Hand-over after my visit to the growers' co-operative

They spray small, wet and terraced plots that a tractor can't enter, and their people now carry knapsacks. They want a six-rotor crop-spraying drone. We plan on 200 a year.

What it must do:
- Carry 10 litres (10 kg) of spray. Take-off mass stays within the 25 kg limit of the small-aircraft class.
- Hover for 10 minutes, starting with a full tank. Full thrust at least 1.8 times the take-off weight, for gusts.
- Cover a swath of about 4 m from 2 m above the crop, and put out at least 2 litres a minute.
- Ready to fly: no more than 2.2 m across and 700 mm high. Nothing but the landing gear within 120 mm of the ground, because they land on stubble.
- On the trailer, the rotors must stow by hand, without tools, within a circle of 1.2 m. The spray gear may stay out to the 2.2 m.

What it must fit:
- Their batteries: hard-case 6-cell packs, 22.2 V, 16 Ah, 190 x 76 x 62 mm, 1.9 kg each.
- Their spray tips: 110 degree flat-fan, 0.57 litres a minute at 2.76 bar.
- Their 50 mm transfer hose, which fills from above.

It works in rain, dust and pesticide, and is rinsed daily. The wet parts must come off as a unit for cleaning and repair. One action from outside must cut all power.

The maker is an ordinary light-machinery firm. It has welding, 3D printing, sheet-metal work, CNC lathes and mills, thermoforming and tube work in house. Outside suppliers do castings, forgings, extrusions, composites, rubber, every kind of plastic moulding, electronics and surface treatment.

# The design

**What 25 kg asks of each rotor**

A 25 kg take-off weighs 245 N, so each of six rotors hovers at 41 N. With 10 kg of liquid, the empty machine has a budget of 15 kg. I size the rotors for 42 N in hover and 85 N at full thrust. Six times 85 N is 510 N, or 2.1 times the weight.

The full thrust of one rotor also sizes its arm, the joint in the arm and the frame.

**Six discs and a tank between them**

The motors stand on a 1,300 mm circle with 560 mm propellers. Neighbouring shafts are 650 mm apart, which leaves 90 mm between tips. The tank hangs under the centre, between the legs, and the batteries lie above it. The filler sits behind the frame, so the transfer hose comes straight down past the dome.

**Where the spray leaves**

Nozzles under the motors would need no boom. Their outer pair would be only 1.3 m apart, though, and their hoses would have to cross the folding joints. I choose a fixed boom with four nozzles. The outer tips are 1.89 m apart and no hose crosses a moving joint. Four tips give 4 x 0.57 = 2.28 litres a minute.

The price is a boom that doesn't fold. It measures 1.97 m over its anti-drip valves. Each half is a 16 x 1 mm tube in 7075, held up by a 10 mm brace 360 mm out from the rail. The braces lie in the boom's own upright plane, so nothing stays it fore and aft; its strength and sway that way must be worked out before release.

**Folding sideways**

Arms that drop like an umbrella look simplest. The motor is 419 mm from its pivot and the mount's radius is 34.5 mm. That makes 453.5 mm, while the arm is only 445 mm above the floor. The side arms would also land on the boom. So every arm swings sideways about an upright pivot, round the body. The motors then lie 493 mm from the centre, inside a circle of 1,056 mm. Each blade folds too, and lies along its arm.

**Keeping flight loads out of the pivot**

At the joint face, full thrust gives 85 N x 0.419 m = 36 N m. If the 6.5 mm tongue at the pivot carried that, it would see a couple of 5.5 kN. Instead, a threaded sleeve works as a union nut. It screws onto the root with M39 x 2, and its cone draws the two faces together. The smaller face is 34.8 mm across, so the pull is 36 N m / 17.4 mm, about 2.1 kN. Four turns and a slide outward free the arm. Spring washers then hold it by friction, with about 10 N at the motor.

A sleeve that shook loose would free its arm in flight, so a catch bars its way. It is a strip of spring steel, 1.2 mm thick, that lies on the tube between the sleeve and the inner peg screw, and turns on that screw. It leaves the sleeve 0.3 mm, or 0.15 of a turn. A slight bow, not yet in the model, must hold it by friction until a finger swings it outward.

The arm is a bought 30 x 1 mm tube in carbon fibre, most of it laid lengthways. A ply of glass inside and out, and epoxy on cut ends and holes, both still to be specified, keep the carbon from corroding the aluminium beside it. At its inner peg hole it sees 30 N m and about 53 MPa, even if the spigot inside took no share. Six such tubes weigh about 0.3 kg. In 6061 they would weigh 0.52 kg, and this machine has no mass to spare.

**Two plates as the frame**

Two laser-cut 7075 plates, 1.5 mm thick, stand 40 mm apart and take the arm roots between them. The root's moment of about 41 N m becomes a pull and a push of 1 kN in the plates, shared by four M4 screws in each. Folded covers close the sides and are bedded in silicone.

Roots, sockets and motor mounts are turned or milled in aluminium. At 1,200 of each a year, that needs no casting tools.

**Motor and propeller**

Hover takes 1.2 N m at 4,200 rpm. That is exactly the motor's continuous rating, so there is no thermal margin until the tank starts to empty. At 26.1 kg it takes about 1.22 N m, so weight must come off or the motor's rating go up. Full thrust takes 2.4 N m, and the motor peaks at 2.5 N m with 45 A. The controller is rated for 80 A. It sits inside the motor mount on a finned lid, and three holes in that lid let rainwater out.

Two 6900 bearings, to be ordered sealed, carry a hardened 10 mm shaft. The blades are moulded in glass-filled nylon, 1,200 of each hand a year, which justifies two moulds. Each blade pulls an estimated 1.8 kN at 6,000 rpm. A steel bush seated in hub and cap takes that, so the bolt only holds the stack together. The fatigue strength of the wet nylon eye is still to be worked out.

**Two packs in series**

Hovering draws 3.6 kW. Two packs in parallel would give 162 A at 22.2 V. In series they give about 81 A at 44.4 V, and 6 x 45 = 270 A at full thrust, which stays under the plugs' 280 A peak. The energy is 44.4 x 16 = 710 Wh. Using 85% of it gives 10 minutes.

The isolator plug sits in the lead between the packs and faces out through a side cover. Pulling it opens the only circuit. Two fused converters feed the flight controller, and either is enough.

**Tank, cradle and legs**

The tank is rotationally moulded in HDPE with 3 mm walls. That suits 200 a year and a hollow shape with recesses for the legs and two baffle pockets, which break the slosh. Its volume is estimated at 11.2 litres. The filling basket leaves 76 mm clear for the hose.

The tank is strapped to two cross tubes under the leg rails, with the pump on the front one. Four bolts let tank and pump down together, once the leads of pump and meter are unplugged and the hoses to the boom are pulled from their push-fit ports. Legs are 20 x 1.5 mm tube, splayed by 15 degrees, with the rails welded in.

**Bought parts and lines**

I buy the stators and magnet rings, controllers, bearings, pump, flow meter, valves, nozzle bodies, plugs and avionics. Each arm carries a supply pair and a signal lead inside its tube. They lie in waves, with slack for the fold. Hoses are 12 mm on the suction side and 10 mm after the pump.

**Order of assembly**

- Roots and nose go on the lower plate, then the leg frames, the boom and the cradle with tank and pump.
- Arms follow: socket and sleeve first, then the tube with its mount, motor and controller already on it, and last the catch with its peg screw.
- The power board goes in, then the covers and upper plate. The battery lugs are screwed down through a sealed hatch, which later gives access for service.
- Propellers, batteries and dome come next. The isolator plug goes in last.

**Check against the brief**

- 10 litres: met by the estimated volume; to be confirmed by filling.
- 25 kg take-off: missed on present figures. The budget is 15 kg empty, but a tally of the parts comes to about 15.7 kg, even with carbon arms. The leads add an estimated 0.4 kg, 0.29 kg of it in the arms' supply pairs (7 m at 41 g/m), which makes 16.1 kg. Until that is recovered, the legal fill is about 8.9 litres. A thinner tank, arm roots, motor mounts and other made parts must save the 1.1 kg, and also what the contactor and the sleeves' clamps below add, once their strength is worked out.
- 10 minutes' hover: missed on present figures. At 26.1 kg it draws 3.6 x (26.1 / 25)^1.5 = 3.84 kW, which lasts 9.4 minutes. The parts must get lighter first: at 25 kg the sum gives 10 minutes with no reserve, to be tested.
- Thrust: met by calculation on fresh packs, 2.1 times at 25 kg and 2.0 at 26.1 kg, against 1.8. Not shown on low packs: 6,000 rpm needs over 6,000 / 170 = 35 V, so their sag must be worked out.
- 2 litres a minute: met by the tips, 2.28 at 2.76 bar; the pump's curve must still show that flow at that pressure.
- 4 m swath: to be tested. The inner tips are 0.94 m apart and each outer one is 0.48 m further out, so evenness needs a spray test as well.
- Size: met, 1.97 m across of 2.2 and 633 mm high of 700.
- Ground clearance: met, 135 mm under the inner tips, against 120.
- Stowing: met, 1,056 mm of 1,200, without tools while the sleeves are only hand-tight; the firmer clamp that they need, below, must keep it so. An arm folds fully only once the next one has given way by 30 degrees.
- Tips and 50 mm hose: met, with the same tip and 76 mm clear. Batteries: two fit the 154 x 192 mm tray, but the co-operative must say which plug they have and whether they give 270 A (17C).
- Wet parts as a unit: met, with tools. The four cradle bolts let down only tank and pump, and boom and nozzles stay on. For the whole, the tank is emptied, the packs come out and the leads of pump and meter are unplugged. Then 16 leg screws and the two upper brace bolts come out, and the frame lifts straight off. Everything wet stays together on its legs. A hex driver with a 250 mm blade reaches the leg screws from below, through the tank's recesses. The suction hose crosses below one of them and is pressed aside.
- One action cuts power: met with the rotors at rest, missed while they turn. The plug then lies too close to the propellers to reach for, and the radio's disarm switch must stop them first. A latching contactor between the packs must cut them by remote button; it adds weight, and neither a lost link nor a lost coil supply may open it in flight.
- Rain, dust, pesticide and rinsing: to be tested. The dome's air openings leave the packs only splash-protected, so they come out before hosing.
- 200 a year: not shown. The processes chosen suit it, but their machine hours must be added up.

Two joints need endurance tests. Hand-tightening the sleeve with 3 N m gives only about 0.4 kN of preload (3 N m / (0.2 x 39 mm)), against a 2.1 kN pull, so the faces may work and wear. Preloading to 2.1 kN takes 16 N m, so the sleeve needs a built-in lever or another hand clamp before release. The catch keeps a loose sleeve on its thread, but not tight: its 0.3 mm give the motor about 4 mm of play (0.3 x 419 / 34.8). So the catch and its friction belong in the same test. And someone leaning on an unlocked arm at its stop loads the small hinge bush hard, by an estimated 2.3 kN for 50 N at the motor, so the strength of its 2.2 mm deep seat must be worked out too.

**Too heavy, and no power cut in flight**

The model that follows has neither the lighter parts, nor the contactor, nor the sleeves' firmer hand clamps yet. All three hold up its release, and the contactor its first flight too.

design.py (build123d, millimetres) builds the pieces and their assembly, and ends with product, the parts list, where each made piece names the folder of its shop programs. Its other words: bodies: what moves as one, the first standing still; joins: how the copies of a body hold; joints: a tree, each at 0 in the pose drawn; stops: copies that meet at the end of a range; cables: drawn only; order: each copy with the way it comes from, and how far; show: about six seconds of the product at work; carries: the load of its use; yearly: how many are made in a year; spec: the ratings, loads, sizes and flows of such a product; drives: what moves each axis; tools: tool points with their payload; balances: it walks, flies, swims or balances. Part 1 of 4:

FILE: design.py
"""Six-rotor crop sprayer: 10 litre tank, folding arms and blades, braced boom with four nozzles."""

from math import acos, atan2, cos, degrees, hypot, pi, radians, sin, tan

from build123d import *


YEARLY = 200
LEAD_IN = 0.5
SLIP, GLUE_GAP = 0.1, 0.08  # play of a machined seat, and of a bonded one
TUBE_PLAY, BORE_PLAY, PRESS = 0.2, 0.3, 0.03  # play round a drawn tube and inside one, and the interference of a press fit
KNURL = 0.09  # bite of a knurl or of teeth
PITCH = {3: 0.5, 4: 0.7}
CLEAR = {3: 3.4, 4: 4.5}
M4_WASHER = (9, 4.3, 0.8)

# Rotor layout
ARMS, ARM_Z, MOTOR_R = 6, 445, 650
PROP_D = 560
PROP_ANGLES = (-40, -8, -8, -35, -5, 55)

DECK_R, DECK_END, DECK_GAP, DECK_CORNER = 176.5, 40, 40, 6
LOWER_T = UPPER_T = 1.5
DECK_UNDER, DECK_FLOOR = ARM_Z - DECK_GAP / 2 - LOWER_T, ARM_Z - DECK_GAP / 2
DECK_CEILING, DECK_TOP = ARM_Z + DECK_GAP / 2, ARM_Z + DECK_GAP / 2 + UPPER_T
FILLER_Y, FILLER_NOTCH, SLEEVE_NOTCH = 200, 54, 62  # the filler lies behind the frame
PILLAR_D, PILLAR_THREAD, REAR_PILLAR_X, REAR_PILLAR_Y = 7, 9, 12, 128
COVER_T, COVER_R, COVER_WING, COVER_H = 1, 1, 30, 39.8
SIDE_COVER_AT, SIDE_COVER_L, SIDE_WING_L = 168.5, 106, 18.1
REAR_COVER_AT, REAR_COVER_L, REAR_WING_L = 141, 74, 36
TAB_W, TAB_H, TAB_PITCH, SLOT_W, SLOT_L = 14, 1.5, 44, 1.5, 14.4

# Dome: an egg, widest ahead of the centre
DOME_Y, DOME_SIDE, DOME_FRONT, DOME_REAR = -70, 166, 122, 205
DOME_H, DOME_SINK, DOME_WALL, DOME_RIM = 163, 14, 1.6, 7
ARCH_W, ARCH_H, EAR_R, EAR_OUT, EAR_FILLET = 76, 54, 11, 25, 15
SPACER_D, SPACER_H, SEAL_T = 8, 3.5, 5  # spacers leave the foam under the lid squeezed by 30%; under the rim it is a splash strip
EAR_ANGLES = (-25, 50, 130, 205)
STUD_D, STUD_HOLE, STUD_NECK, RETAINER_D, RECEPTACLE_D, RECEPTACLE_H = 6.4, 6.8, 3, 13, 10, 5  # captive quarter-turn fasteners

# Nose: lamp housing and satellite receiver
NOSE_Y, NOSE_W, NOSE_L, NOSE_BACK, NOSE_STEP = -160, 66, 86, 6, 15
NOSE_UP, NOSE_DOWN, NOSE_WALL, NOSE_CORNER = 19, 38, 2, 10
NOSE_EAR_X, NOSE_FLANGE_T, NOSE_HEEL = 40, 8, 20  # the heel bears on the plate behind the screws
NOSE_COLLAR_D, NOSE_COLLAR_Y, NOSE_COLLAR_IN, NOSE_WAY_D, NOSE_WAY_Y = 15, 1, 4, 11, -4
LAMP_D, LAMP_X, LAMP_Z = 12, 14, -6
GNSS_D, GNSS_H, GNSS_Y = 60, 16, -226

# Batteries and electronics
PACK_W, PACK_L, PACK_H, PACK_GAP = 76, 190, 62, 2
TRAY_Y, TRAY_T, TRAY_R, TRAY_LIP, TRAY_SCREW = -25, 1.5, 1.5, 18, 70
HATCH_R, HATCH_CORNER, HATCH_T, HATCH_W, HATCH_L, HATCH_Y = 70, 24, 2, 156, 188, -8
HATCH_SEAL_IN, HATCH_SEAL_OUT = 1, 6
TRAY_W, TRAY_L, TRAY_Z = 2 * PACK_W + PACK_GAP, PACK_L + 2, DECK_TOP + HATCH_T + 2 * SPACER_H
PAD_T, PAD_W, PAD_L, WINDOW_W, WINDOW_L, WINDOW_PITCH, WINDOW_CORNER = 3, 128, 180, 44, 150, 60, 8
PACK_Z = TRAY_Z + TRAY_T + PAD_T
STRAP_W, STRAP_T, PACK_STRAP_Y = 20, 1.2, 45
INLET_X, INLET_Y, INLET_W, INLET_L, INLET_SCREWS, INLET_FLANGE, INLET_DEPTH, INLET_PIN_X = 27, 102, 12, 24, 35, 6, 12, 5
RECEIVER, RECEIVER_R, RECEIVER_ANGLE, AERIAL_AT, AERIAL_D, AERIAL_L, AERIAL_THREAD = (26, 42, 11), 100, -30, (161, -31), 6, 80, 7
BOARD_R, BOARD_T, BOARD_CORNER, BOARD_SCREW_R, STANDOFF_H, STANDOFF_D = 66, 2.5, 12, 68, 8, 4.2
BOARD_Z = DECK_UNDER + STANDOFF_H
BOARD_TOP = BOARD_Z + BOARD_T
OUTLET_R, OUTLET_L, OUTLET_W, OUTLET_H, OUTLET_PINS, OUTLET_PIN_R, OUTLET_PIN_D = 53.5, 16, 16, 8.4, 7.2, 54.1, 2.7  # XT60 sockets
SIGNAL_R, SIGNAL_Y = 58, (19, -19, 19, 19, 19, 19)  # the throttle plugs leave the rear corner to the battery leads
TERMINAL_AT, CONTROL_AT, BACKUP_AT, PUMP_OUTLET_AT, BOARD_HOLE = (10, 47), (0, -48), (12, -41), (0, -58), 3.2
TERMINAL_W, TERMINAL_H, TERMINAL_PINS, TERMINAL_PITCH, TERMINAL_PIN, TERMINAL_HOLE, TERMINAL_THREAD = 16, 12, 6, 2.54, 1.13, 1.5, 10  # the square pins' corners bite into the plating
PALM_W, PALM_T, BARREL_D, BARREL_FROM, BARREL_TO, LUG_SPLAY, PLUG_L = 12, 2, 7.5, 10, 22, 12, 16  # cable lugs
DAMPER, DAMPER_GRID, CONTROLLER = 12, (38, 58), (52, 72, 15)
CLINCH_D = 5.4

# Arm root and folding joint
ROOT_R, ROOT_FLANGE, ROOT_L, ROOT_WAIST_D, ROOT_BORE_D = 177, 9, 45, 33, 30
ROOT_SCREW_X, ROOT_SCREW_Y, ROOT_THREAD = (-40.5, -5), 15.5, 9
LOCK_D, LOCK_PITCH, LOCK_FROM, LOCK_THREAD_L, LOCK_RELIEF, LOCK_TRAVEL = 39, 2, 31, 8, 3, 31  # M39 x 2: four turns, then the sleeve slides back along the arm
ROOT_NECK_D, ROOT_THREAD_END, ROOT_BORE_END, PILOT_LEAD, PILOT_ANGLE = 36, LOCK_FROM + LOCK_THREAD_L + 1, 45, 3, 15
PIN_X, PIN_Y, PIN_HOLE, BUSH_D, BUSH_SEAT, FOLD = 54, 11, 4.2, 6, 2.2, 90
# The sleeve is a union nut: its cone draws the socket's face onto the root's, so the 36 N m of full thrust pass by face, cone and thread (2.1 kN) and not by the pivot
SLEEVE_L, SLEEVE_D, SLEEVE_BORE, SLEEVE_LIP_D, LOCK_RELIEF_D, GRIP_D, GRIP_L = 52, 40.5, 36.5, 30.4, 39.6, 48, 10
SEAT_D, SEAT_END, CONE_L, SPIGOT_L, SOCKET_BORE = 36.4, 24, 3.2, 42, 21.5
KNUCKLE_R, TONGUE_T, FRICTION_T, PRESSURE_T, FACE_Y, ROOT_NOTCH, SOCKET_NOTCH, NOTCH_R, SOCKET_WEB = 5.5, 6.5, 0.5, 1.2, 5.2, 5.7, SEAT_D / 2 - PIN_Y, 3.5, 10
KNUCKLE_Z, SPRING_Z = -TONGUE_T / 2 - FRICTION_T, TONGUE_T / 2 + PRESSURE_T
# The hardened bush is seated in the knuckle and bears the push of an arm against its stop; the screw only holds the stack together
BUSH_L = BUSH_SEAT + FRICTION_T + TONGUE_T - 0.3  # short of the tongue's top, so that the springs set the friction
# Three spring washers in series press the tongue between two steel faces with 1.9 kN: friction 0.25 holds 4.2 N m, 10 N at the motor; the arm's own weight gives 3.1 N m at most
SPRING_D, SPRING_BORE, SPRING_FREE, SPRING_H = 9, 4.3, 3.9, 3.54
WAY_W, WAY_L, WAY_Y = 13, 22, -2.5  # the cable ways pass an XT60 plug
LINER_WALL, LINER_L, RUBBER_GRIP = 0.75, 7, 0.8  # cable bushes, and the oversize of a rubber plug in its hole
O_RING_BORE, O_RING_CORD, GROOVE_X, GROOVE_D, GROOVE_W = 33, 2, 21, 33.2, 2.8  # the O-ring, squeezed 17%, brakes the sleeve; the catch keeps a loose one on its thread
TUBE_D, TUBE_WALL, PEG_IN, PEG_HOLE, PEG_HEAD_D = 30, 1, 20, 3.2, 5.7
STOP_PEG_IN = LOCK_FROM + SLEEVE_L + LOCK_TRAVEL + PEG_HEAD_D / 2 - PIN_X - SEAT_END - CONE_L  # the inner peg's head stops the sleeve
CATCH_W, CATCH_T, CATCH_PLAY, CATCH_SWING = 5.6, 1.2, 0.3, 180  # narrower than the peg's head, which stays the sleeve's stop
CATCH_L = LOCK_TRAVEL + PEG_HEAD_D / 2 - CATCH_PLAY

# Motor mount
POD_D, POD_BOTTOM, POD_TOP, POD_DECK, POD_ROOM_D = 69, -18, 4, 3.5, 65.5
CLAMP_D, CLAMP_FROM, CLAMP_TO, TUBE_STOP, NECK_W = 36, -80, -37, -40, 37
PINCH_W, PINCH_BOTTOM, PINCH_Z, PINCH_X = 13, -27, -23.2, (-74, -62)
SLIT_W, SAW_D, SAW_Z, SAW_END = 1.5, 40, -33, -58
MOUNT_FILLET, POD_WAY_Z, POD_WAY_L, DECK_HOLE_D, LEAD_HOLE_D, LEAD_HOLE_R = 5.5, -6.5, 10, 19, 8, 26
LID_T, LID_SCREW_R, LID_BOSS_R, LID_SCREWS, LID_THREAD, BOSS_FILLET = 1.5, 30.5, 4.5, 3, 8, 4.5
FIN_T, FIN_H, FIN_PITCH, FINS, FIN_FIELD_D = 1.5, 3, 7, 7, 52
WEEP_D, WEEP_R = 5, 29.5  # rain and rinse water that come down through the motor leave by the lid
ESC_D, ESC_H, ESC_FLAT, BULLET_X, BULLET_PITCH, BULLET_D, BULLET_IN, BULLET_OUT = 46, 15, 13, -7, 4, 3.5, 7, 6
BULLET_SLEEVE_D = 5.2  # each phase plug is insulated up to the controller's face
PHASE_WAY = ((28, -64), (26, -35), (24.5, 0), (26, 35), (27.5, 62))  # radius and angle of the phase leads round the controller
TUBE_FROM = ROOT_R + PIN_X + SEAT_END + CONE_L
TUBE_L = MOTOR_R + TUBE_STOP - TUBE_FROM
SLACK_FROM, SLACK_PITCH, SLACK_SWAY, SLACK_WAVES = 326, 35, 8, 8  # the leads snake in the tube, and pay out 21 mm as the arm folds

# Outrunner, size 6215
BASE_D, BASE_T, BASE_BOSS_D, BASE_BOSS_H, BASE_SCREW_R, BASE_H = 68, 2, 43, 6.5, 17.5, 28.5
BEARING_BORE, BEARING_D, BEARING_W, INNER_RING_D, BEARING_SPAN, BASE_LIP_D = 10, 22, 6, 13.8, 27, 19
BEARING_SEAT_D, JOURNAL_D = BEARING_D + 0.02, BEARING_BORE + 0.005  # H7 with retaining compound, and k5, for two 6900 bearings of clearance C3
GUIDE_D, GUIDE_W = 18.4, 3  # a collar keeps the inner spacer in line until the shaft is in
STATOR_D, STATOR_BORE, STATOR_Z, STATOR_H, STATOR_STOP_D, SLOTS = 62, 27, 9.5, 15, 30, 24
RING_D, RING_BORE, RING_FROM, RING_TO, AIR_GAP, MAGNETS = 69, 66.4, 4.5, 30.5, 0.4, 28
BELL_SPIGOT, BELL_RIM, BELL_TOP, BELL_FLAT_D, BELL_UNDER, BELL_ROOM_D, BELL_BOSS_D = 3, 32, 36.5, 35, 30, 63, 13.5
VENTS, VENT_FROM, VENT_TO, SPOKE_W, VENT_CORNER = 6, 19, 29.5, 6, 2.5
SHAFT_HEAD_D, SHAFT_HEAD_T, SHAFT_END, SHAFT_THREAD = 14, 2.5, 0.5, 8
COLLAR_T, SHAFT_FILLET = 2, 0.5

# Folding propeller
PIVOT_R, HUB_T, HUB_END_R, HUB_BOSS_W, HUB_BOSS_L, HUB_CORNER, HUB_SCREW_R = 24, 5, 9, 24, 34, 3, 12
EYE_R, EYE_T, EYE_HOLE, SHANK_L = 11, 6, 7.2, 18
PIVOT_D, PIVOT_BORE, WASHER_D, WASHER_T, HUB_CAP_T, SINK_D = 7, 4.2, 18, 0.5, 2, 9
HUB_H = HUB_T + EYE_T + 2 * WASHER_T
PIVOT_SEAT, PIVOT_PLAY = 1.8, 0.05
PIVOT_L = PIVOT_SEAT + HUB_H - HUB_T + HUB_CAP_T - 0.3  # short of the cap's top, so that the nut sets the blade's friction
# A rotor lifts 42 N at 4200 rpm and 1.2 N m, and 85 N at 6000 rpm and 2.4 N m
BLADE_ROWS = (  # from the pivot, leading edge, chord, pitch angle, thickness, edge land
    (SHANK_L, EYE_R, 2 * EYE_R, 0, EYE_T, EYE_T),
    (30, 12.5, 27, 7, 5.2, 3.6),
    (48, 16, 41, 16, 4.5, 1.6),
    (72, 18.5, 50, 18.5, 4.2, 1),
    (104, 18.5, 50, 16.5, 3.8, 1),
    (142, 16.5, 44, 13, 3.2, 1),
    (182, 13.5, 37, 10.5, 2.7, 1),
    (218, 10, 29, 9.5, 2.2, 1),
    (242, 6.5, 22, 8.5, 1.9, 1),
    (PROP_D / 2 - PIVOT_R, 1, 11, 8, 1.5, 1),
)
AEROFOIL = ((0, 0), (0.1, 0.65), (0.3, 1), (0.6, 0.75), (1, 0))
BLADE_STOP = (PIVOT_R - HUB_BOSS_W / 2 + HUB_CORNER, HUB_BOSS_L / 2 - HUB_CORNER)
BLADE_SWING = round(90 + degrees(acos((EYE_R + HUB_CORNER) / hypot(*BLADE_STOP)) - atan2(BLADE_STOP[1], BLADE_STOP[0])), 1)

SKID_X, SKID_L, LEG_Y, SPLAY = 230, 460, 80, 15
LEG_D, LEG_WALL, SKID_WALL, RAIL_D, RAIL_WALL, RAIL_UP = 20, 1.5, 1, 16, 1.2, 241
FOOT_D, FOOT_L, FOOT_GRIP = 40, 60, 2
TEE_D, TEE_L, TEE_H, TEE_BOLT_Z, NECK_D = 25, 26, 42, 29, 24
WEDGE_W, WEDGE_L, WEDGE_T, WEDGE_CORNER, WEDGE_SCREWS = 28, 42, 9.5, 5, (16, 32)
SOCKET_L, SOCKET_FLOOR, SOCKET_BOLT_Z, LEDGE_T, LEDGE_Y = 42, 8, -28, 5, 12.2
SKID_Z = FOOT_D / 2
LEG_RUN = (DECK_UNDER - SKID_Z) / cos(radians(SPLAY))
LEG_TOP_X = SKID_X - LEG_RUN * sin(radians(SPLAY))
RAIL_X, RAIL_Z = SKID_X - RAIL_UP * sin(radians(SPLAY)), SKID_Z + RAIL_UP * cos(radians(SPLAY))
CROSS_Y, CROSS_FLAT, CROSS_Z = 52, 22, RAIL_Z - 2 * RAIL_WALL  # the cross tubes hang under the rails: four bolts let down tank and pump
CRUSH_D, CRUSH_BORE = 6, 4.2  # sleeves that carry a bolt's squeeze through a tube

# Tank
TANK_W, TANK_L, TANK_TOP, TANK_WALL, TANK_CORNER, TANK_EDGE = 296, 290, 413, 3, 24, 8
KEEL_W, KEEL_R, DEADRISE = 76, 20, 15
KEEL_Z = CROSS_Z + RAIL_D / 2 / cos(radians(DEADRISE)) - (CROSS_Y - KEEL_W / 2) * tan(radians(DEADRISE))
TANK_H = TANK_TOP - KEEL_Z
RECESS_X, RECESS_W, RECESS_R, SPOUT_W, SPOUT_FILLET = 104, 50, 11, 112, 5
BAFFLE_X, BAFFLE_W, BAFFLE_L, BAFFLE_DEPTH, BAFFLE_TAPER = 82, 26, 70, 95, 3
CROWN_W, CROWN_L, CROWN_H, CROWN_SLOPE = 100, 250, 4, 30
SUMP_D, SUMP_DEPTH, SUMP_TAPER, SUMP_EDGE = 58, 22, 5, 6
FILLER_HOLE, FILLER_BORE, FILLER_D, FILLER_PITCH, FILLER_H, FILLER_FLANGE_D = 86, 80, 90, 3, 22, 96  # M90 x 3
FILLER_CAP_D, FILLER_CAP_FROM, FLUTES, FLUTE_D, FLUTE_DEPTH, BREATHER_D = 100, 11, 12, 12, 1.5, 8
DRAIN_HOLE, DRAIN_BORE, DRAIN_D, DRAIN_PITCH, DRAIN_H, DRAIN_FLANGE_D = 28, 22, 36, 2, 17, 42  # M36 x 2
DRAIN_CAP_D, DRAIN_CAP_FROM = 44, 8.5
BASKET_D, BASKET_H, BASKET_RIM_D, BASKET_SEAT_D, BASKET_RIM_T = 78, 70, 82.4, 82.8, 1
STEM_D, STEM_FLARE, STEM_TIP = 20, 3, 18  # the drain cap's outlet
FLANGE_T, CAP_T, WELD_PLAY, GASKET_T, GASKET_SET = 3, 3, 0.4, 2, 1.6
TANK_STRAP_X, BUCKLE_Z = 72, 347

# Pump and plumbing
SUCTION_D, SUCTION_BORE, HOSE_D, HOSE_BORE, PUSH_IN = 12, 8, 10, 6.5, 14  # push-fit tube sizes
ELBOW_Z, FITTING_L, TEE_X, TEE_Z, METER_X, METER_L, STRAINER_L = 163, 26, 160, 223, 80, 60, 52
COCK_D, COCK_H, COCK_PLUG_D, COCK_SHUT = 22, 22, 15, 90
PUMP_Y, PUMP_FOOT, PUMP_PORT, PUMP_L, PUMP_SCREWS, PUMP_SCREW_Y, PUMP_THREAD = -85, 25, 42, 95, (32, 36), -14, 11
BRACKET_T, BRACKET_R, BRACKET_W, BRACKET_L, BRACKET_UP, BRACKET_DROP, BRACKET_BOLT_X = 3, 3, 52, 68, 6, 14, 17
PUMP_Z = CROSS_Z - BRACKET_DROP - PUMP_FOOT
SUCTION_WAY, METER_WAY = ((-76, 0, 173), (-127, -1, 196), (-148, -26, 210)), (143, -73, 214)  # no hose bends on less than 40 mm radius
STEM_L = KEEL_Z - SUMP_DEPTH - ELBOW_Z - FITTING_L + PUSH_IN

# Boom
BOOM_D, BOOM_WALL, BOOM_RISE, BOOM_FROM, BOOM_TO = 16, 1, 2, 12, 783
NOZZLE_AT, BRACE_AT = (296, 773), 360
SADDLE_W, SADDLE_H, SADDLE_T, SADDLE_GAP, SADDLE_SCREW_Z, SADDLE_CORNER = 22, 37, 11, 1, 14, 4
RAIL_CAP_T = round(RAIL_X - TANK_W / 2 - SADDLE_H / 2 * sin(radians(BOOM_RISE)) - 0.3, 1)  # the caps are the tank's side stops
BOOM_SOCKET_D, BOOM_SOCKET_TO, BOOM_BOLT_X, SADDLE_THREAD = 20, 50, 35, 11
CLIP_D, CLIP_W, CLIP_EARS, CLIP_EYE, CLIP_END, CLIP_SLIT, CLIP_FILLET = 21, 12, 9, 22, 27, 1.5, 3.5
BRACE_D, BRACE_WALL, BRACE_FLAT, BRACE_END = 10, 1, 20, 7
BRACE_VENTS, BRACE_VENT_D = 300, 2
LUG_L, LUG_W, LUG_T, LUG_EYE, LUG_END = 9, 41, 3, 18, 24
NOZZLE_D, NOZZLE_PORT_Z, VALVE_Z, NOZZLE_SEAT_Z, NOZZLE_END_Z, NOZZLE_LUG_T = 22, -39, -78, -112, -128, 4
VALVE_X, TIP_SEAT = 32, 2.6

UP = (Align.CENTER, Align.CENTER, Align.MIN)
DOWN = (Align.CENTER, Align.CENTER, Align.MAX)
FLIP, TO_X, TO_Y = Rot(180, 0, 0), Rot(0, 90, 0), Rot(-90, 0, 0)


def polar(radius, angle):
    return radius * cos(radians(angle)), radius * sin(radians(angle))


def spun(x, y, angle):
    return tuple(Vector(x, y).rotate(Axis.Z, angle))[:2]


def grid(width, length):
    return [(i * width / 2, j * length / 2) for i in (1, -1) for j in (1, -1)]


def on_ellipse(angle, out):
    """A point round the dome's foot."""
    return (DOME_SIDE + out) * cos(radians(angle)), DOME_Y + ((DOME_REAR if sin(radians(angle)) > 0 else DOME_FRONT) + out) * sin(radians(angle))


ARM_ANGLES = [360 / ARMS * k for k in range(ARMS)]
FRONT_ARMS = ARM_ANGLES[4:]
COVER_ANGLES = [a + 180 / ARMS for a in ARM_ANGLES if a != 60]
ROOT_SCREWS = [(x, s * ROOT_SCREW_Y) for x in ROOT_SCREW_X for s in (1, -1)]
TRAY_SCREWS = [(x, TRAY_Y + y) for x, y in grid(2 * TRAY_SCREW, 2 * TRAY_SCREW)]
NOSE_SCREWS = [(NOSE_EAR_X, NOSE_Y), (-NOSE_EAR_X, NOSE_Y)]
REAR_SCREWS = [(REAR_PILLAR_X, REAR_PILLAR_Y), (-REAR_PILLAR_X, REAR_PILLAR_Y)]
PILLARS = TRAY_SCREWS + REAR_SCREWS + NOSE_SCREWS
BOARD_SCREWS = [polar(BOARD_SCREW_R, a + 180 / ARMS) for a in ARM_ANGLES]
LEG_SCREWS = [(x + dx, y + dy) for x, y in grid(2 * LEG_TOP_X, 2 * LEG_Y) for dx, dy in grid(*WEDGE_SCREWS)]
DOME_STUDS = [on_ellipse(a, EAR_OUT) for a in EAR_ANGLES]
INLETS = [(INLET_X, INLET_Y), (-INLET_X, INLET_Y)]
TERMINALS = [(s * TERMINAL_AT[0], TERMINAL_AT[1]) for s in (1, -1)]
AERIALS = [spun(*AERIAL_AT, a) for a in (0, 180)]
BULLETS = [Pos(BULLET_X + j * BULLET_PITCH, -ESC_FLAT, ESC_H / 2 + j * BULLET_PITCH) * TO_Y * FLIP for j in (1, 0, -1)]
LID_HOLES = [polar(LID_SCREW_R, 360 / LID_SCREWS * k) for k in range(LID_SCREWS)]
WEEP_HOLES = [polar(WEEP_R, 360 / LID_SCREWS * (k + 0.5)) for k in range(LID_SCREWS)]
BASE_HOLES = [polar(BASE_SCREW_R, 45 + 90 * k) for k in range(4)]
HUB_HOLES = [(0, HUB_SCREW_R), (0, -HUB_SCREW_R)]
PIVOTS = [(PIVOT_R, 0), (-PIVOT_R, 0)]
PUMP_HOLES = [(x, PUMP_SCREW_Y + y) for x, y in grid(*PUMP_SCREWS)]
BOOM = Pos(RAIL_X, 0, RAIL_Z) * Rot(0, -BOOM_RISE, 0)
BRACE_HEAD = Vector(ROOT_R + ROOT_SCREW_X[1], 0, DECK_UNDER - LUG_EYE)
BRACE_FOOT = (BOOM * Pos(BRACE_AT, 0, CLIP_EYE)).position
BRACE_SPAN = (BRACE_FOOT - BRACE_HEAD).length


# Shared sketches and features


def section(*points, plane=Plane.XZ):
    """A closed outline of straight lines: the half section of a turned piece."""
    with BuildSketch(plane) as outline:
        Polygon(*points, align=None)
    return outline.sketch


def ring(outside, inside, plane=Plane.XY):
    with BuildSketch(plane) as face:
        Circle(outside / 2)
        Circle(inside / 2, mode=Mode.SUBTRACT)
    return face.sketch


def hexagon(to_side, corner):
    """With a side toward each arm."""
    with BuildSketch() as outline:
        RegularPolygon(to_side, ARMS, major_radius=False, rotation=180 / ARMS)
        fillet(outline.vertices(), corner)
    return outline.sketch


def bore(diameter, depth, lead_in=0.0):
    """A flat-bottomed hole down from each current location."""
    Cylinder(diameter / 2, depth, align=DOWN, mode=Mode.SUBTRACT)
    if lead_in:
        Cone(diameter / 2, diameter / 2 + lead_in, lead_in, align=DOWN, mode=Mode.SUBTRACT)


def tapped(size, depth):
    """A blind thread, drilled three pitches deeper."""
    bore(size, depth)
    bore(size - PITCH[size], depth + 3 * PITCH[size])


def cross_hole(diameter, length, rotation):
    Cylinder(diameter / 2, length, rotation=rotation, mode=Mode.SUBTRACT)


def bent_strip(points, thickness, radius, plane=Plane.XY):
    """The section of a bent sheet, from the corners of its middle line."""
    with BuildSketch(plane) as strip:
        with BuildLine():
            FilletPolyline(*points, radius=radius + thickness / 2)
        trace(line_width=thickness)
    return strip.sketch


def keyhole(outside, ears, end, corner, plane):
    """The outline of a pinch clamp: a ring with its ears below."""
    with BuildSketch(plane) as outline:
        Circle(outside / 2)
        Rectangle(ears, end, align=(Align.CENTER, Align.MAX))
        fillet([v for v in outline.vertices() if abs(abs(v.X) - ears / 2) < 0.01 and v.Y > 1 - end], corner)
        fillet(outline.vertices().group_by(Axis.Y)[0], 1.5)
    return outline.sketch


# Centre frame


def deck_outline():
    with BuildSketch() as outline:
        Polygon(*[spun(DECK_R, s * DECK_END, a) for a in ARM_ANGLES for s in (-1, 1)], align=None)
        with Locations((0, FILLER_Y)):
            Circle(FILLER_NOTCH, mode=Mode.SUBTRACT)
        fillet(outline.vertices(), DECK_CORNER)
    return outline.sketch


def deck_holes():
    """What both plates have: root screws, pillar screws and the slots for the covers' tabs."""
    with BuildSketch() as holes:
        with Locations([spun(ROOT_R + x, y, a) for a in ARM_ANGLES for x, y in ROOT_SCREWS]):
            Circle(CLEAR[4] / 2)
        with Locations(PILLARS):
            Circle(CLEAR[3] / 2)
        for angle, distance in [(a, SIDE_COVER_AT) for a in COVER_ANGLES] + [(90, REAR_COVER_AT)]:
            with Locations(Rot(0, 0, angle) * Pos(distance, 0)), GridLocations(0, TAB_PITCH, 1, 2):
                Rectangle(SLOT_W, SLOT_L)
    return holes.sketch


def dome_foot(out):
    with BuildSketch() as foot:
        with BuildLine():
            EllipticalCenterArc((0, DOME_Y), DOME_SIDE + out, DOME_REAR + out, start_angle=0, arc_size=180)
            EllipticalCenterArc((0, DOME_Y), DOME_SIDE + out, DOME_FRONT + out, start_angle=180, arc_size=180)
        make_face()
    return foot.sketch


def dome_rim():
    """The dome's flange with its four ears."""
    with BuildSketch() as rim:
        add(dome_foot(DOME_RIM))
        for angle, stud in zip(EAR_ANGLES, DOME_STUDS):
            SlotCenterPoint(on_ellipse(angle, 0), stud, 2 * EAR_R)
        fillet([v for v in rim.edges().filter_by(GeomType.ELLIPSE).vertices() if abs(v.Y - DOME_Y) > 1], EAR_FILLET)
    return rim.sketch


def inlet_holes():
    """The panel cut-out of a battery socket."""
    with BuildSketch() as holes:
        RectangleRounded(INLET_L + 0.4, INLET_W + 0.4, 2)
        with GridLocations(INLET_SCREWS, 0, 2, 1):
            Circle(CLEAR[3] / 2)
    return holes.sketch


def make_lower_plate():
    with BuildPart() as plate:
        with BuildSketch():
            add(deck_outline())
            add(deck_holes(), mode=Mode.SUBTRACT)
            with Locations(LEG_SCREWS):
                Circle(CLINCH_D / 2, mode=Mode.SUBTRACT)
            with Locations(AERIALS):
                Circle(AERIAL_D / 2 + 0.2, mode=Mode.SUBTRACT)
            with Locations(BOARD_SCREWS):
                Circle(STANDOFF_D / 2, mode=Mode.SUBTRACT)
            with Locations((0, NOSE_Y + NOSE_COLLAR_Y)):
                Circle(NOSE_COLLAR_D / 2 + 0.25, mode=Mode.SUBTRACT)
        extrude(amount=LOWER_T)
    return plate.part


def make_upper_plate():
    with BuildPart() as plate:
        with BuildSketch():
            add(deck_outline())
            add(dome_rim())
            with Locations([Rot(0, 0, a) * Pos(DECK_R, 0) for a in FRONT_ARMS]):
                RectangleRounded(SLEEVE_NOTCH, SLEEVE_NOTCH, 3, align=(Align.MIN, Align.CENTER), mode=Mode.SUBTRACT)
            add(deck_holes(), mode=Mode.SUBTRACT)
            with Locations(DOME_STUDS):
                Circle(RECEPTACLE_D / 2, mode=Mode.SUBTRACT)
            with Locations(INLETS):
                add(inlet_holes(), mode=Mode.SUBTRACT)
            add(hexagon(HATCH_R, HATCH_CORNER), mode=Mode.SUBTRACT)  # the board comes out through this hatch
        extrude(amount=UPPER_T)
    return plate.part


def make_hatch_lid():
    with BuildPart() as lid:
        with BuildSketch():
            with Locations((0, HATCH_Y)):
                RectangleRounded(HATCH_W, HATCH_L, DECK_CORNER)
            with Locations(TRAY_SCREWS):
                Circle(CLEAR[3] / 2, mode=Mode.SUBTRACT)
        extrude(amount=HATCH_T)
    return lid.part


def make_hatch_seal():
    beside = [(x, y) for x, y in TRAY_SCREWS if y > 0]
    with BuildPart() as seal:
        with BuildSketch():
            add(hexagon(HATCH_R + HATCH_SEAL_OUT, HATCH_CORNER + HATCH_SEAL_OUT))
            with Locations(beside):
                Circle(SPACER_D)
                Circle(SPACER_D / 2 + 0.25, mode=Mode.SUBTRACT)
            add(hexagon(HATCH_R - HATCH_SEAL_IN, HATCH_CORNER - HATCH_SEAL_IN), mode=Mode.SUBTRACT)
        extrude(amount=SEAL_T)
    return seal.part


def make_pillar():
    with BuildPart() as pillar:
        Cylinder(PILLAR_D / 2, DECK_GAP, align=UP)
        chamfer(pillar.edges().filter_by(GeomType.CIRCLE), LEAD_IN)
        with Locations(Pos(0, 0, DECK_GAP), FLIP):
            tapped(3, PILLAR_THREAD)
    return pillar.part


def cover(length, wing, way):
    """A wall between two arm roots, with a wing bent to each and tabs for both plates."""
    out, back = polar(wing, COVER_WING)
    with BuildPart() as wall:
        extrude(bent_strip([(-length / 2 - out, way * back), (-length / 2, 0), (length / 2, 0), (length / 2 + out, way * back)], COVER_T, COVER_R), COVER_H / 2, both=True)
        with GridLocations(TAB_PITCH, 0, 2, 1):
            Box(TAB_W, COVER_T, COVER_H + 2 * TAB_H)
    return wall.part


def make_side_cover():
    return cover(SIDE_COVER_L, SIDE_WING_L, -1)


def make_isolator_cover():
    blank = make_side_cover()
    with BuildPart() as wall:
        add(blank)
        extrude(Plane.XZ * inlet_holes(), COVER_T, both=True, mode=Mode.SUBTRACT)
    return wall.part


def make_rear_cover():
    return cover(REAR_COVER_L, REAR_WING_L, 1)


def dome_egg(inset):
    """The egg that the dome is cut from, inset by a wall."""
    with BuildPart() as egg:
        with BuildSketch():
            add(dome_foot(-inset))
            split(bisect_by=Plane.YZ)
        revolve(axis=Axis.Y)
    tall = scale(egg.part.rotate(Axis.Y, 90), (1, 1, (DOME_H + DOME_SINK - inset) / (DOME_SIDE - inset)), about=(0, 0, 0), mode=Mode.PRIVATE)
    return tall.moved(Pos(0, 0, -DOME_SINK))


def make_dome():
    outside, room = dome_egg(0), dome_egg(DOME_WALL)
    with BuildPart() as dome:
        add(outside)
        split(bisect_by=Plane.XY)
        extrude(dome_rim(), DOME_WALL)
        add(room, mode=Mode.SUBTRACT)
        for angle in FRONT_ARMS:
            with BuildSketch(Plane(Rot(0, 0, angle) * Plane.YZ.offset(ROOT_R - ROOT_L).location)):
                SlotOverall(2 * ARCH_H, ARCH_W, rotation=90)
            extrude(amount=2 * ROOT_L, mode=Mode.SUBTRACT)
        with Locations([(x, y, DOME_WALL) for x, y in DOME_STUDS]):
            bore(STUD_HOLE, DOME_WALL)
    return dome.part


def seal_outline():
    """The splash strip under the dome's rim. The arches stay open and air the batteries; they part the strip into a long and a short piece."""
    with BuildSketch() as band:
        add(dome_foot(DOME_RIM))
        add(dome_foot(-DOME_WALL), mode=Mode.SUBTRACT)
        with Locations([Rot(0, 0, a) * Pos(DECK_R, 0) for a in FRONT_ARMS]):
            Rectangle(ARCH_W * 2, ARCH_W, mode=Mode.SUBTRACT)
        with Locations([spun(ROOT_R + x, y, a) for a in ARM_ANGLES for x, y in ROOT_SCREWS]):
            Circle(SPACER_D / 2 + 0.25, mode=Mode.SUBTRACT)
    return band.sketch.faces().sort_by(SortBy.AREA)


def make_dome_seal():
    with BuildPart() as seal:
        extrude(seal_outline()[-1], SEAL_T)
    return seal.part


def make_front_seal():
    with BuildPart() as seal:
        extrude(seal_outline()[-2], SEAL_T)
    return seal.part


def nose_block(inset):
    with BuildPart() as block:
        with BuildSketch(Plane.YZ) as side:
            back, step, front, top, bottom = NOSE_BACK - inset, -NOSE_STEP - inset, inset - NOSE_L, NOSE_UP - inset, inset - NOSE_DOWN
            Polygon((back, bottom), (back, -inset), (step, -inset), (step, top), (front, top), (front, bottom), align=None)
        extrude(amount=NOSE_W / 2 - inset, both=True)
        fillet(block.edges().filter_by(Axis.Z).group_by(Axis.Y)[0], NOSE_CORNER - inset)
        fillet(block.faces().sort_by(Axis.Z)[0].edges().filter_by(lambda e: e.center().Y < back - 1), NOSE_CORNER - 2 - inset)
    return block.part


def make_nose():
    outside, room = nose_block(0), nose_block(NOSE_WALL)
    with BuildPart() as nose:
        add(outside)
        with BuildSketch(), Locations((0, -NOSE_BACK)):
            RectangleRounded(2 * (NOSE_EAR_X + NOSE_BACK), NOSE_BACK + NOSE_HEEL, NOSE_BACK - 1, align=(Align.CENTER, Align.MIN))
        extrude(amount=-NOSE_FLANGE_T)
        add(room, mode=Mode.SUBTRACT)
        with Locations((0, NOSE_COLLAR_Y, -NOSE_COLLAR_IN)):
            Cylinder(NOSE_COLLAR_D / 2, NOSE_COLLAR_IN + 2 * LOWER_T, align=UP)
        with Locations((0, NOSE_COLLAR_Y, 2 * LOWER_T)):
            bore(NOSE_WAY_D, 2 * LOWER_T + NOSE_COLLAR_IN)
        with Locations((0, NOSE_WAY_Y, NOSE_WALL - NOSE_DOWN), (0, GNSS_Y - NOSE_Y, NOSE_UP)):
            bore(NOSE_WAY_D, NOSE_WALL)
        with GridLocations(2 * NOSE_EAR_X, 0, 2, 1):
            bore(CLEAR[3], NOSE_FLANGE_T)
        with Locations([Pos(s * LAMP_X, -NOSE_L, LAMP_Z) * TO_Y * FLIP for s in (1, -1)]):
            bore(LAMP_D + 2 * SLIP, NOSE_WALL)
    return nose.part


def tray_windows():
    with BuildSketch() as windows:
        with GridLocations(WINDOW_PITCH, 0, 2, 1):
            RectangleRounded(WINDOW_W, WINDOW_L, WINDOW_CORNER)
    return windows.sketch


def make_battery_tray():
    end, low = (TRAY_L + TRAY_T) / 2, TRAY_T / 2
    with BuildPart() as tray:
        extrude(bent_strip([(-end, TRAY_LIP), (-end, low), (end, low), (end, TRAY_LIP)], TRAY_T, TRAY_R, Plane.YZ), TRAY_W / 2, both=True)
        extrude(tray_windows(), TRAY_T, mode=Mode.SUBTRACT)
        with Locations([(x, y - TRAY_Y, TRAY_T) for x, y in TRAY_SCREWS]):
            bore(CLEAR[3], TRAY_T)
    return tray.part


def make_battery_pad():
    with BuildPart() as pad:
        with BuildSketch():
            RectangleRounded(PAD_W, PAD_L, WINDOW_CORNER)
            add(tray_windows(), mode=Mode.SUBTRACT)
        extrude(amount=PAD_T)
    return pad.part


def make_spacer():  # under the hatch lid and the tray
    with BuildPart() as spacer:
        extrude(ring(SPACER_D, CLEAR[4]), SPACER_H)
    return spacer.part


def make_power_board():
    with BuildPart() as board:
        with BuildSketch():
            add(hexagon(BOARD_R, BOARD_CORNER))
            with Locations(BOARD_SCREWS):
                Circle(BOARD_HOLE / 2, mode=Mode.SUBTRACT)
            with Locations([spun(OUTLET_PIN_R, s * OUTLET_PINS / 2, a) for a in ARM_ANGLES for s in (1, -1)]):
                Circle(OUTLET_PIN_D / 2, mode=Mode.SUBTRACT)
            with Locations(TERMINALS), GridLocations(TERMINAL_PITCH, TERMINAL_PITCH, TERMINAL_PINS, TERMINAL_PINS):
                Circle(TERMINAL_HOLE / 2, mode=Mode.SUBTRACT)
        extrude(amount=BOARD_T)
    return board.part


# Arms


def cable_way(plane, inset=0.0):
    """Long along the plane's y."""
    with BuildSketch(plane) as outline:
        SlotOverall(WAY_L - 2 * inset, WAY_W - 2 * inset, rotation=90)
    return outline.sketch


def hinge_way(x):
    return cable_way(Plane((x, WAY_Y, 0), x_dir=(0, 1, 0), z_dir=(1, 0, 0)))


def root_profile():
    """From the shoulder outward: neck, lock thread, pilot for the sleeve with its lead-in."""
    neck, crest, pilot, tip = ROOT_NECK_D / 2, LOCK_D / 2, SEAT_D / 2, SEAT_D / 2 - PILOT_LEAD * tan(radians(PILOT_ANGLE))
    return [(0, neck), (LOCK_FROM - crest + neck, neck), (LOCK_FROM, crest), (ROOT_THREAD_END - crest + pilot, crest), (ROOT_THREAD_END, pilot),
            (PIN_X - PILOT_LEAD, pilot), (PIN_X, tip), (PIN_X + KNUCKLE_R, tip)]


def make_arm_root():
    with BuildPart() as root:
        with Locations((-ROOT_FLANGE / 2, 0), (ROOT_FLANGE / 2 - ROOT_L, 0)):
            Box(ROOT_FLANGE, DECK_GAP, DECK_GAP)
        revolve(section((1 - ROOT_L, 0), (1 - ROOT_L, ROOT_WAIST_D / 2), (0, ROOT_WAIST_D / 2), *root_profile(), (PIN_X + KNUCKLE_R, 0), plane=Plane.XY), Axis.X)
        with BuildSketch(), Locations((PIN_X, PIN_Y)):  # only the knuckle stands beyond the face
            Rectangle(SEAT_D, 2 * SEAT_D, align=(Align.MIN, Align.CENTER))
            Circle(KNUCKLE_R, mode=Mode.SUBTRACT)
        extrude(amount=SEAT_D, both=True, mode=Mode.SUBTRACT)
        with Locations((PIN_X - ROOT_NOTCH, FACE_Y, KNUCKLE_Z)):
            Box(SEAT_D, SEAT_D, SEAT_D, align=Align.MIN, mode=Mode.SUBTRACT)
        with Locations(Pos(-ROOT_L, 0, 0) * TO_X * FLIP):
            bore(ROOT_BORE_D, ROOT_L + ROOT_BORE_END, 1)
        extrude(hinge_way(ROOT_BORE_END), PIN_X - ROOT_BORE_END, mode=Mode.SUBTRACT)
        with Locations((PIN_X, PIN_Y, KNUCKLE_Z)):
            bore(BUSH_D, BUSH_SEAT)
            bore(4, SEAT_D / 2)
        with Locations([side * Pos(x, y, DECK_GAP / 2) for side in (Pos(), FLIP) for x, y in ROOT_SCREWS]):
            tapped(4, ROOT_THREAD)
    return root.part


def socket_profile():
    """From the face outward: seat and cone for the sleeve, spigot for the tube."""
    seat, spigot, end = SEAT_D / 2, (TUBE_D - 2 * TUBE_WALL - BORE_PLAY) / 2, SEAT_END + CONE_L + SPIGOT_L
    return [(0, seat), (SEAT_END, seat), (SEAT_END + CONE_L, seat - CONE_L), (SEAT_END + CONE_L, spigot), (end - LEAD_IN, spigot), (end, spigot - LEAD_IN)]


def socket_notch():
    """Room for the root's knuckle under the tongue, and for the springs over it."""
    with BuildSketch() as notch, Locations((SOCKET_NOTCH, FACE_Y)):
        RectangleRounded(SEAT_D / 2, SEAT_D / 2, NOTCH_R, align=(Align.MAX, Align.MIN))
    return notch.sketch


def make_arm_socket():
    end = SEAT_END + CONE_L + SPIGOT_L
    with BuildPart() as socket:
        revolve(section((0, 0), *socket_profile(), (end, 0), plane=Plane.XY), Axis.X)
        extrude(ring(SLEEVE_D, GROOVE_D, Plane.YZ.offset(GROOVE_X)), GROOVE_W / 2, both=True, mode=Mode.SUBTRACT)
        for side in (1, -1):
            extrude(socket_notch().moved(Pos(0, 0, side * TONGUE_T / 2)), side * SEAT_D, mode=Mode.SUBTRACT)
        with Locations((SOCKET_NOTCH, PIN_Y + ROOT_NOTCH, 0)):  # this flank meets the root when the arm is folded
            Box(SEAT_D, SEAT_D, SEAT_D, align=(Align.MAX, Align.MIN, Align.CENTER), mode=Mode.SUBTRACT)
        with Locations((0, PIN_Y, 0)):
            Cylinder(KNUCKLE_R, TONGUE_T)
            cross_hole(BUSH_D, TONGUE_T, (0, 0, 0))
        with Locations(Pos(end, 0, 0) * TO_X):
            bore(SOCKET_BORE, end - SOCKET_WEB, LEAD_IN)
        extrude(hinge_way(0), SOCKET_WEB + LEAD_IN, mode=Mode.SUBTRACT)
        with Locations((SEAT_END + CONE_L + STOP_PEG_IN, 0, TUBE_D / 2)):
            bore(3, TUBE_D / 4)
    return socket.part


def make_hinge_bush():
    with BuildPart() as bush:
        extrude(ring(BUSH_D - SLIP, PIN_HOLE), BUSH_L)
    return bush.part


def make_friction_washer():
    with BuildPart() as washer:
        extrude(ring(2 * KNUCKLE_R, BUSH_D + 2 * SLIP), FRICTION_T)
    return washer.part


def make_pressure_plate():
    """Its square end bears on the root, so that folding never turns the pivot screw."""
    with BuildPart() as plate:
        with BuildSketch() as outline:
            Circle(KNUCKLE_R)
            Rectangle(ROOT_NOTCH - SLIP, 2 * KNUCKLE_R, align=(Align.MAX, Align.CENTER))
            fillet(outline.vertices().group_by(Axis.X)[0], LEAD_IN)
            Circle(PIN_HOLE / 2, mode=Mode.SUBTRACT)
        extrude(amount=PRESSURE_T)
    return plate.part


def sleeve_profile():
    grip, body = GRIP_D / 2, SLEEVE_D / 2
    return [(grip - 1, 0), (grip, 1), (grip, GRIP_L), (body, GRIP_L + grip - body), (body, SLEEVE_L - 1), (body - 1, SLEEVE_L)]


def sleeve_seat():
    """From the thread's relief on: lead-in, bore, cone, lip."""
    seat, lip, start, cone = SLEEVE_BORE / 2, SLEEVE_LIP_D / 2, LOCK_THREAD_L + LOCK_RELIEF, PIN_X + SEAT_END - LOCK_FROM + SEAT_D / 2
    return [(seat + 0.15, start), (seat, start + LEAD_IN), (seat, cone - seat), (lip, cone - lip), (lip, SLEEVE_L)]


def make_lock_sleeve():
    crest, relief = LOCK_D / 2, LOCK_RELIEF_D / 2
    with BuildPart() as sleeve:
        revolve(section((crest, 0), *sleeve_profile(), *sleeve_seat()[::-1], (relief, LOCK_THREAD_L + LOCK_RELIEF), (relief, LOCK_THREAD_L), (crest, LOCK_THREAD_L)), Axis.Z)
    return sleeve.part


def make_arm_tube():
    with BuildPart() as tube:
        extrude(ring(TUBE_D, TUBE_D - 2 * TUBE_WALL, Plane.YZ), TUBE_L)
        with Locations((STOP_PEG_IN, 0, TUBE_D / 2), (TUBE_L - PEG_IN, 0, TUBE_D / 2)):
            bore(PEG_HOLE, TUBE_D / 4)
    return tube.part


def make_sleeve_catch():
    """Lies on the arm tube between the inner peg and the locked sleeve, which can't leave its thread until the catch is swung outward."""
    with BuildPart() as catch:
        with BuildSketch():
            Circle(CATCH_W / 2)
            Rectangle(CATCH_L, CATCH_W, align=(Align.MAX, Align.CENTER))
            Circle(PEG_HOLE / 2, mode=Mode.SUBTRACT)
        extrude(amount=CATCH_T)
    return catch.part


def pod_way():
    return cable_way(Plane((TUBE_STOP, 0, POD_WAY_Z), x_dir=(0, 0, 1), z_dir=(1, 0, 0)))


def pod_outline():
    with BuildSketch() as outline:
        Circle(POD_D / 2)
        with Locations((CLAMP_TO, 0)):
            Rectangle(-CLAMP_TO, NECK_W, align=(Align.MIN, Align.CENTER))
        fillet([v for v in outline.vertices() if CLAMP_TO + 1 < v.X < 0], MOUNT_FILLET)
    return outline.sketch


def pod_room():
    with BuildSketch() as room:
        Circle(POD_ROOM_D / 2)
        with Locations(LID_HOLES):
            Circle(LID_BOSS_R, mode=Mode.SUBTRACT)
        fillet([v for v in room.vertices() if abs(hypot(v.X, v.Y) - POD_ROOM_D / 2) < 0.01], BOSS_FILLET)
    return room.sketch


def make_motor_mount():
    with BuildPart() as mount:
        extrude(pod_outline().moved(Pos(0, 0, POD_BOTTOM)), POD_TOP - POD_BOTTOM)
        extrude(keyhole(CLAMP_D, PINCH_W, -PINCH_BOTTOM, MOUNT_FILLET, Plane.YZ.offset(CLAMP_FROM)), CLAMP_TO - CLAMP_FROM)
        extrude(pod_room().moved(Pos(0, 0, POD_BOTTOM)), POD_TOP - POD_DECK - POD_BOTTOM, mode=Mode.SUBTRACT)
        with Locations(Pos(CLAMP_FROM, 0, 0) * TO_X * FLIP):
            bore(TUBE_D + SLIP, TUBE_STOP - CLAMP_FROM, LEAD_IN)
        extrude(pod_way(), POD_WAY_L, mode=Mode.SUBTRACT)
        with BuildSketch(Plane.XZ):
            SlotCenterPoint((CLAMP_FROM, SAW_Z), (SAW_END, SAW_Z), SAW_D)
        extrude(amount=SLIT_W / 2, both=True, mode=Mode.SUBTRACT)
        with Locations([Pos(x, PINCH_W / 2, PINCH_Z) * TO_Y for x in PINCH_X]):
            bore(CLEAR[3], PINCH_W / 2)
            bore(3, PINCH_W)
        with Locations((TUBE_STOP - PEG_IN, 0, CLAMP_D / 2)):
            bore(3, TUBE_D / 4)
        with Locations((0, 0, POD_TOP)):
            bore(DECK_HOLE_D, POD_DECK)
            with Locations(BASE_HOLES):
                bore(CLEAR[4], POD_DECK)
            with Locations((0, LEAD_HOLE_R)):
                bore(LEAD_HOLE_D, POD_DECK)
        with Locations([Pos(x, y, POD_BOTTOM) * FLIP for x, y in LID_HOLES]):
            tapped(3, LID_THREAD)
    return mount.part


def make_mount_lid():  # heat sink of the speed controller
    with BuildPart() as lid:
        Cylinder(POD_D / 2, LID_T, align=UP)
        with BuildSketch(Plane.XY.offset(LID_T)):
            with GridLocations(0, FIN_PITCH, 1, FINS):
                Rectangle(POD_D, FIN_T)
            Circle(FIN_FIELD_D / 2, mode=Mode.INTERSECT)
        extrude(amount=FIN_H)
        with Locations([(x, y, LID_T) for x, y in LID_HOLES]):
            bore(CLEAR[3], LID_T)
        with Locations([(x, y, LID_T) for x, y in WEEP_HOLES]):
            bore(WEEP_D, LID_T)
    return lid.part


# Motor


def base_profile():
    post = (STATOR_BORE - GLUE_GAP) / 2
    return [(BASE_D / 2, 0), (BASE_D / 2, BASE_T), (BASE_BOSS_D / 2, BASE_T), (BASE_BOSS_D / 2, BASE_BOSS_H), (STATOR_STOP_D / 2, BASE_BOSS_H),
            (STATOR_STOP_D / 2, STATOR_Z), (post, STATOR_Z), (post, BASE_H - LEAD_IN), (post - LEAD_IN, BASE_H)]


def make_motor_base():
    with BuildPart() as base:
        revolve(section((BASE_LIP_D / 2, 0), *base_profile(), (BASE_LIP_D / 2, BASE_H)), Axis.Z)
        with Locations(FLIP):
            bore(BEARING_SEAT_D, BEARING_SPAN, LEAD_IN)
            with Locations(BASE_HOLES):
                bore(4, BASE_BOSS_H)
            with PolarLocations(LEAD_HOLE_R, 4):
                bore(LEAD_HOLE_D, BASE_T)
    return base.part


def make_bearing_spacer():
    with BuildPart() as spacer:
        extrude(ring(BEARING_D - SLIP, BASE_LIP_D), BEARING_SPAN - 2 * BEARING_W)
    return spacer.part


def make_inner_spacer():
    high = BEARING_SPAN - 2 * BEARING_W
    with BuildPart() as spacer:
        Cylinder(BELL_BOSS_D / 2, high, align=UP)
        with Locations((0, 0, high / 2)):
            Cylinder(GUIDE_D / 2, GUIDE_W)
        with Locations((0, 0, high)):
            bore(BEARING_BORE + SLIP, high, LEAD_IN)
    return spacer.part


def bell_vents():
    with BuildSketch() as vents:
        Circle(VENT_TO)
        Circle(VENT_FROM, mode=Mode.SUBTRACT)
        with PolarLocations(VENT_TO / 2, VENTS):
            Rectangle(2 * VENT_TO, SPOKE_W, mode=Mode.SUBTRACT)
        fillet(vents.vertices(), VENT_CORNER)
    return vents.sketch


def make_motor_bell():
    spigot, low = (RING_BORE - GLUE_GAP) / 2, RING_TO - BELL_SPIGOT
    with BuildPart() as bell:
        revolve(section((0, BEARING_SPAN), (BELL_BOSS_D / 2, BEARING_SPAN), (BELL_BOSS_D / 2, BELL_UNDER), (BELL_ROOM_D / 2, BELL_UNDER), (BELL_ROOM_D / 2, low),
                        (spigot - LEAD_IN, low), (spigot, low + LEAD_IN), (spigot, RING_TO), (RING_D / 2, RING_TO), (RING_D / 2, BELL_RIM), (BELL_FLAT_D / 2, BELL_TOP), (0, BELL_TOP)), Axis.Z)
        extrude(bell_vents(), BELL_TOP, mode=Mode.SUBTRACT)
        with Locations((0, 0, BELL_TOP)):
            bore(BEARING_BORE, BELL_TOP, LEAD_IN)
            with Locations(HUB_HOLES):
                bore(4, BELL_TOP)
    return bell.part


def shaft_profile():
    """From the lower end: journal, press seat, head that centres the hub."""
    journal, seat, head, top = JOURNAL_D / 2, (BEARING_BORE + PRESS) / 2, SHAFT_HEAD_D / 2, BELL_TOP + SHAFT_HEAD_T
    return [(journal - LEAD_IN, SHAFT_END), (journal, SHAFT_END + LEAD_IN), (journal, BEARING_SPAN + LEAD_IN), (seat, BEARING_SPAN + LEAD_IN), (seat, BELL_TOP), (head, BELL_TOP), (head, top - LEAD_IN), (head - LEAD_IN, top)]


def make_motor_shaft():
    with BuildPart() as shaft:
        revolve(section((0, SHAFT_END), *shaft_profile(), (0, BELL_TOP + SHAFT_HEAD_T)), Axis.Z)
        fillet(shaft.edges().filter_by(GeomType.CIRCLE).filter_by_position(Axis.Z, BELL_TOP, BELL_TOP).sort_by(SortBy.RADIUS)[0], SHAFT_FILLET)
        with Locations(Pos(0, 0, SHAFT_END) * FLIP):
            tapped(4, SHAFT_THREAD)
    return shaft.part


def make_shaft_collar():
    with BuildPart() as collar:
        extrude(ring(BELL_BOSS_D, CLEAR[4]), COLLAR_T)
    return collar.part

# Propeller


def hub_outline():
    across, along = HUB_BOSS_W / 2 - HUB_CORNER, HUB_BOSS_L / 2 - HUB_CORNER
    with BuildSketch() as outline:
        reach = HUB_END_R - HUB_CORNER
        Polygon((PIVOT_R + reach, -reach), (PIVOT_R + reach, reach), (across, along), (-across, along), (-PIVOT_R - reach, reach), (-PIVOT_R - reach, -reach), (-across, -along), (across, -along), align=None)
        offset(amount=HUB_CORNER + LEAD_IN)
    return outline.sketch


def make_prop_hub():
    with BuildPart() as hub:
        extrude(hub_outline(), HUB_T)
        with BuildSketch():
            RectangleRounded(HUB_BOSS_W, HUB_BOSS_L, HUB_CORNER)
        extrude(amount=HUB_H)
        with Locations(FLIP):
            bore(SHAFT_HEAD_D + SLIP, HUB_H, LEAD_IN)
            with Locations(HUB_HOLES):
                bore(CLEAR[4], HUB_H)
            with Locations(PIVOTS):
                bore(PIVOT_BORE, HUB_T, (SINK_D - PIVOT_BORE) / 2)  # for ISO 10642 M4
        with Locations([(x, y, HUB_T) for x, y in PIVOTS]):
            bore(PIVOT_D, PIVOT_SEAT)
    return hub.part


def make_hub_cap():
    with BuildPart() as cap:
        with BuildSketch():
            add(hub_outline())
            Circle(SHAFT_HEAD_D / 2, mode=Mode.SUBTRACT)
            with Locations(HUB_HOLES):
                Circle(CLEAR[4] / 2, mode=Mode.SUBTRACT)
            with Locations(PIVOTS):
                Circle(PIVOT_D / 2, mode=Mode.SUBTRACT)
        extrude(amount=HUB_CAP_T)
    return cap.part


def make_blade_bush():
    with BuildPart() as bush:
        extrude(ring(PIVOT_D - PIVOT_PLAY, PIVOT_BORE), PIVOT_L)
    return bush.part


def make_blade_washer():
    with BuildPart() as washer:
        extrude(ring(WASHER_D, EYE_HOLE), WASHER_T)
    return washer.part


def blade(hand):
    """A twisted blade with a flat face and an arched back; hand 1 turns anticlockwise seen from above."""
    with BuildPart() as wing:
        for x, lead, chord, angle, thickness, land in BLADE_ROWS:
            line = [(hand * (lead - u * chord), (lead - u * chord) * tan(radians(angle)), arch) for u, arch in AEROFOIL]
            back = [(y, z + land / 2 + arch * (thickness - land), 0) for y, z, arch in line]
            with BuildSketch(Plane.YZ.offset(x)):
                with BuildLine():
                    add(Edge.make_spline(back, parameters=[u for u, _ in AEROFOIL]))
                    Polyline(back[-1], *[(y, z - land / 2) for y, z, _ in (line[-1], line[0])], back[0])
                make_face()
        loft()
        with BuildSketch():
            Circle(EYE_R)
            Rectangle(SHANK_L, 2 * EYE_R, align=(Align.MIN, Align.CENTER))
            Circle(EYE_HOLE / 2, mode=Mode.SUBTRACT)
        extrude(amount=EYE_T / 2, both=True)
    return wing.part


def make_blade_ccw():
    return blade(1)


def make_blade_cw():
    with BuildPart() as wing:
        add(mirror(blade(1), Plane.XZ, mode=Mode.PRIVATE))
    return wing.part


# Undercarriage


def make_leg_socket():
    top = Rot(0, SPLAY, 0)
    with BuildPart() as socket:
        with BuildSketch(Plane.XY.offset(-WEDGE_T)):
            RectangleRounded(WEDGE_W, WEDGE_L, WEDGE_CORNER)
        extrude(amount=2 * WEDGE_T)
        split(bisect_by=Plane(top), keep=Keep.BOTTOM)
        with Locations((0, 0, -WEDGE_T)):
            Cylinder(NECK_D / 2, SOCKET_L - WEDGE_T, align=DOWN)
        with Locations(Pos(0, 0, -SOCKET_L) * FLIP):
            bore(LEG_D + TUBE_PLAY, SOCKET_L - SOCKET_FLOOR, LEAD_IN)
        with Locations([top * Pos(0, s * (LEDGE_Y + WEDGE_L / 2), -LEDGE_T) for s in (1, -1)]):  # ledges for the heads of screws that go in from below
            Box(2 * WEDGE_W, WEDGE_L, 2 * WEDGE_T, align=DOWN, mode=Mode.SUBTRACT)
        with Locations([top * Pos(x, y) for x, y in grid(*WEDGE_SCREWS)]):
            bore(CLEAR[4], LEDGE_T)
        with Locations((0, 0, SOCKET_BOLT_Z)):
            cross_hole(PEG_HOLE, WEDGE_L, (0, 90, 0))
    return socket.part


def make_leg():
    with BuildPart() as leg:
        extrude(ring(LEG_D, LEG_D - 2 * LEG_WALL, Plane.XY.offset(TEE_D / 2)), LEG_RUN - SOCKET_FLOOR - TEE_D / 2)
        with Locations((0, 0, TEE_BOLT_Z)):
            cross_hole(PEG_HOLE, 2 * LEG_D, (90, 0, 0))
        with Locations((0, 0, LEG_RUN + SOCKET_BOLT_Z)):
            cross_hole(PEG_HOLE, 2 * LEG_D, (0, 90, 0))
    return leg.part


def make_rail():
    with BuildPart() as rail:
        extrude(ring(RAIL_D, RAIL_D - 2 * RAIL_WALL, Plane.XZ), LEG_Y, both=True)
        with GridLocations(0, 2 * LEG_Y, 1, 2):
            cross_hole(LEG_D, 2 * LEG_D, (0, 0, 0))  # coped to the legs
        with GridLocations(0, 2 * CROSS_Y, 1, 2):
            cross_hole(CRUSH_D + SLIP, 2 * RAIL_D, (0, SPLAY, 0))
    return rail.part
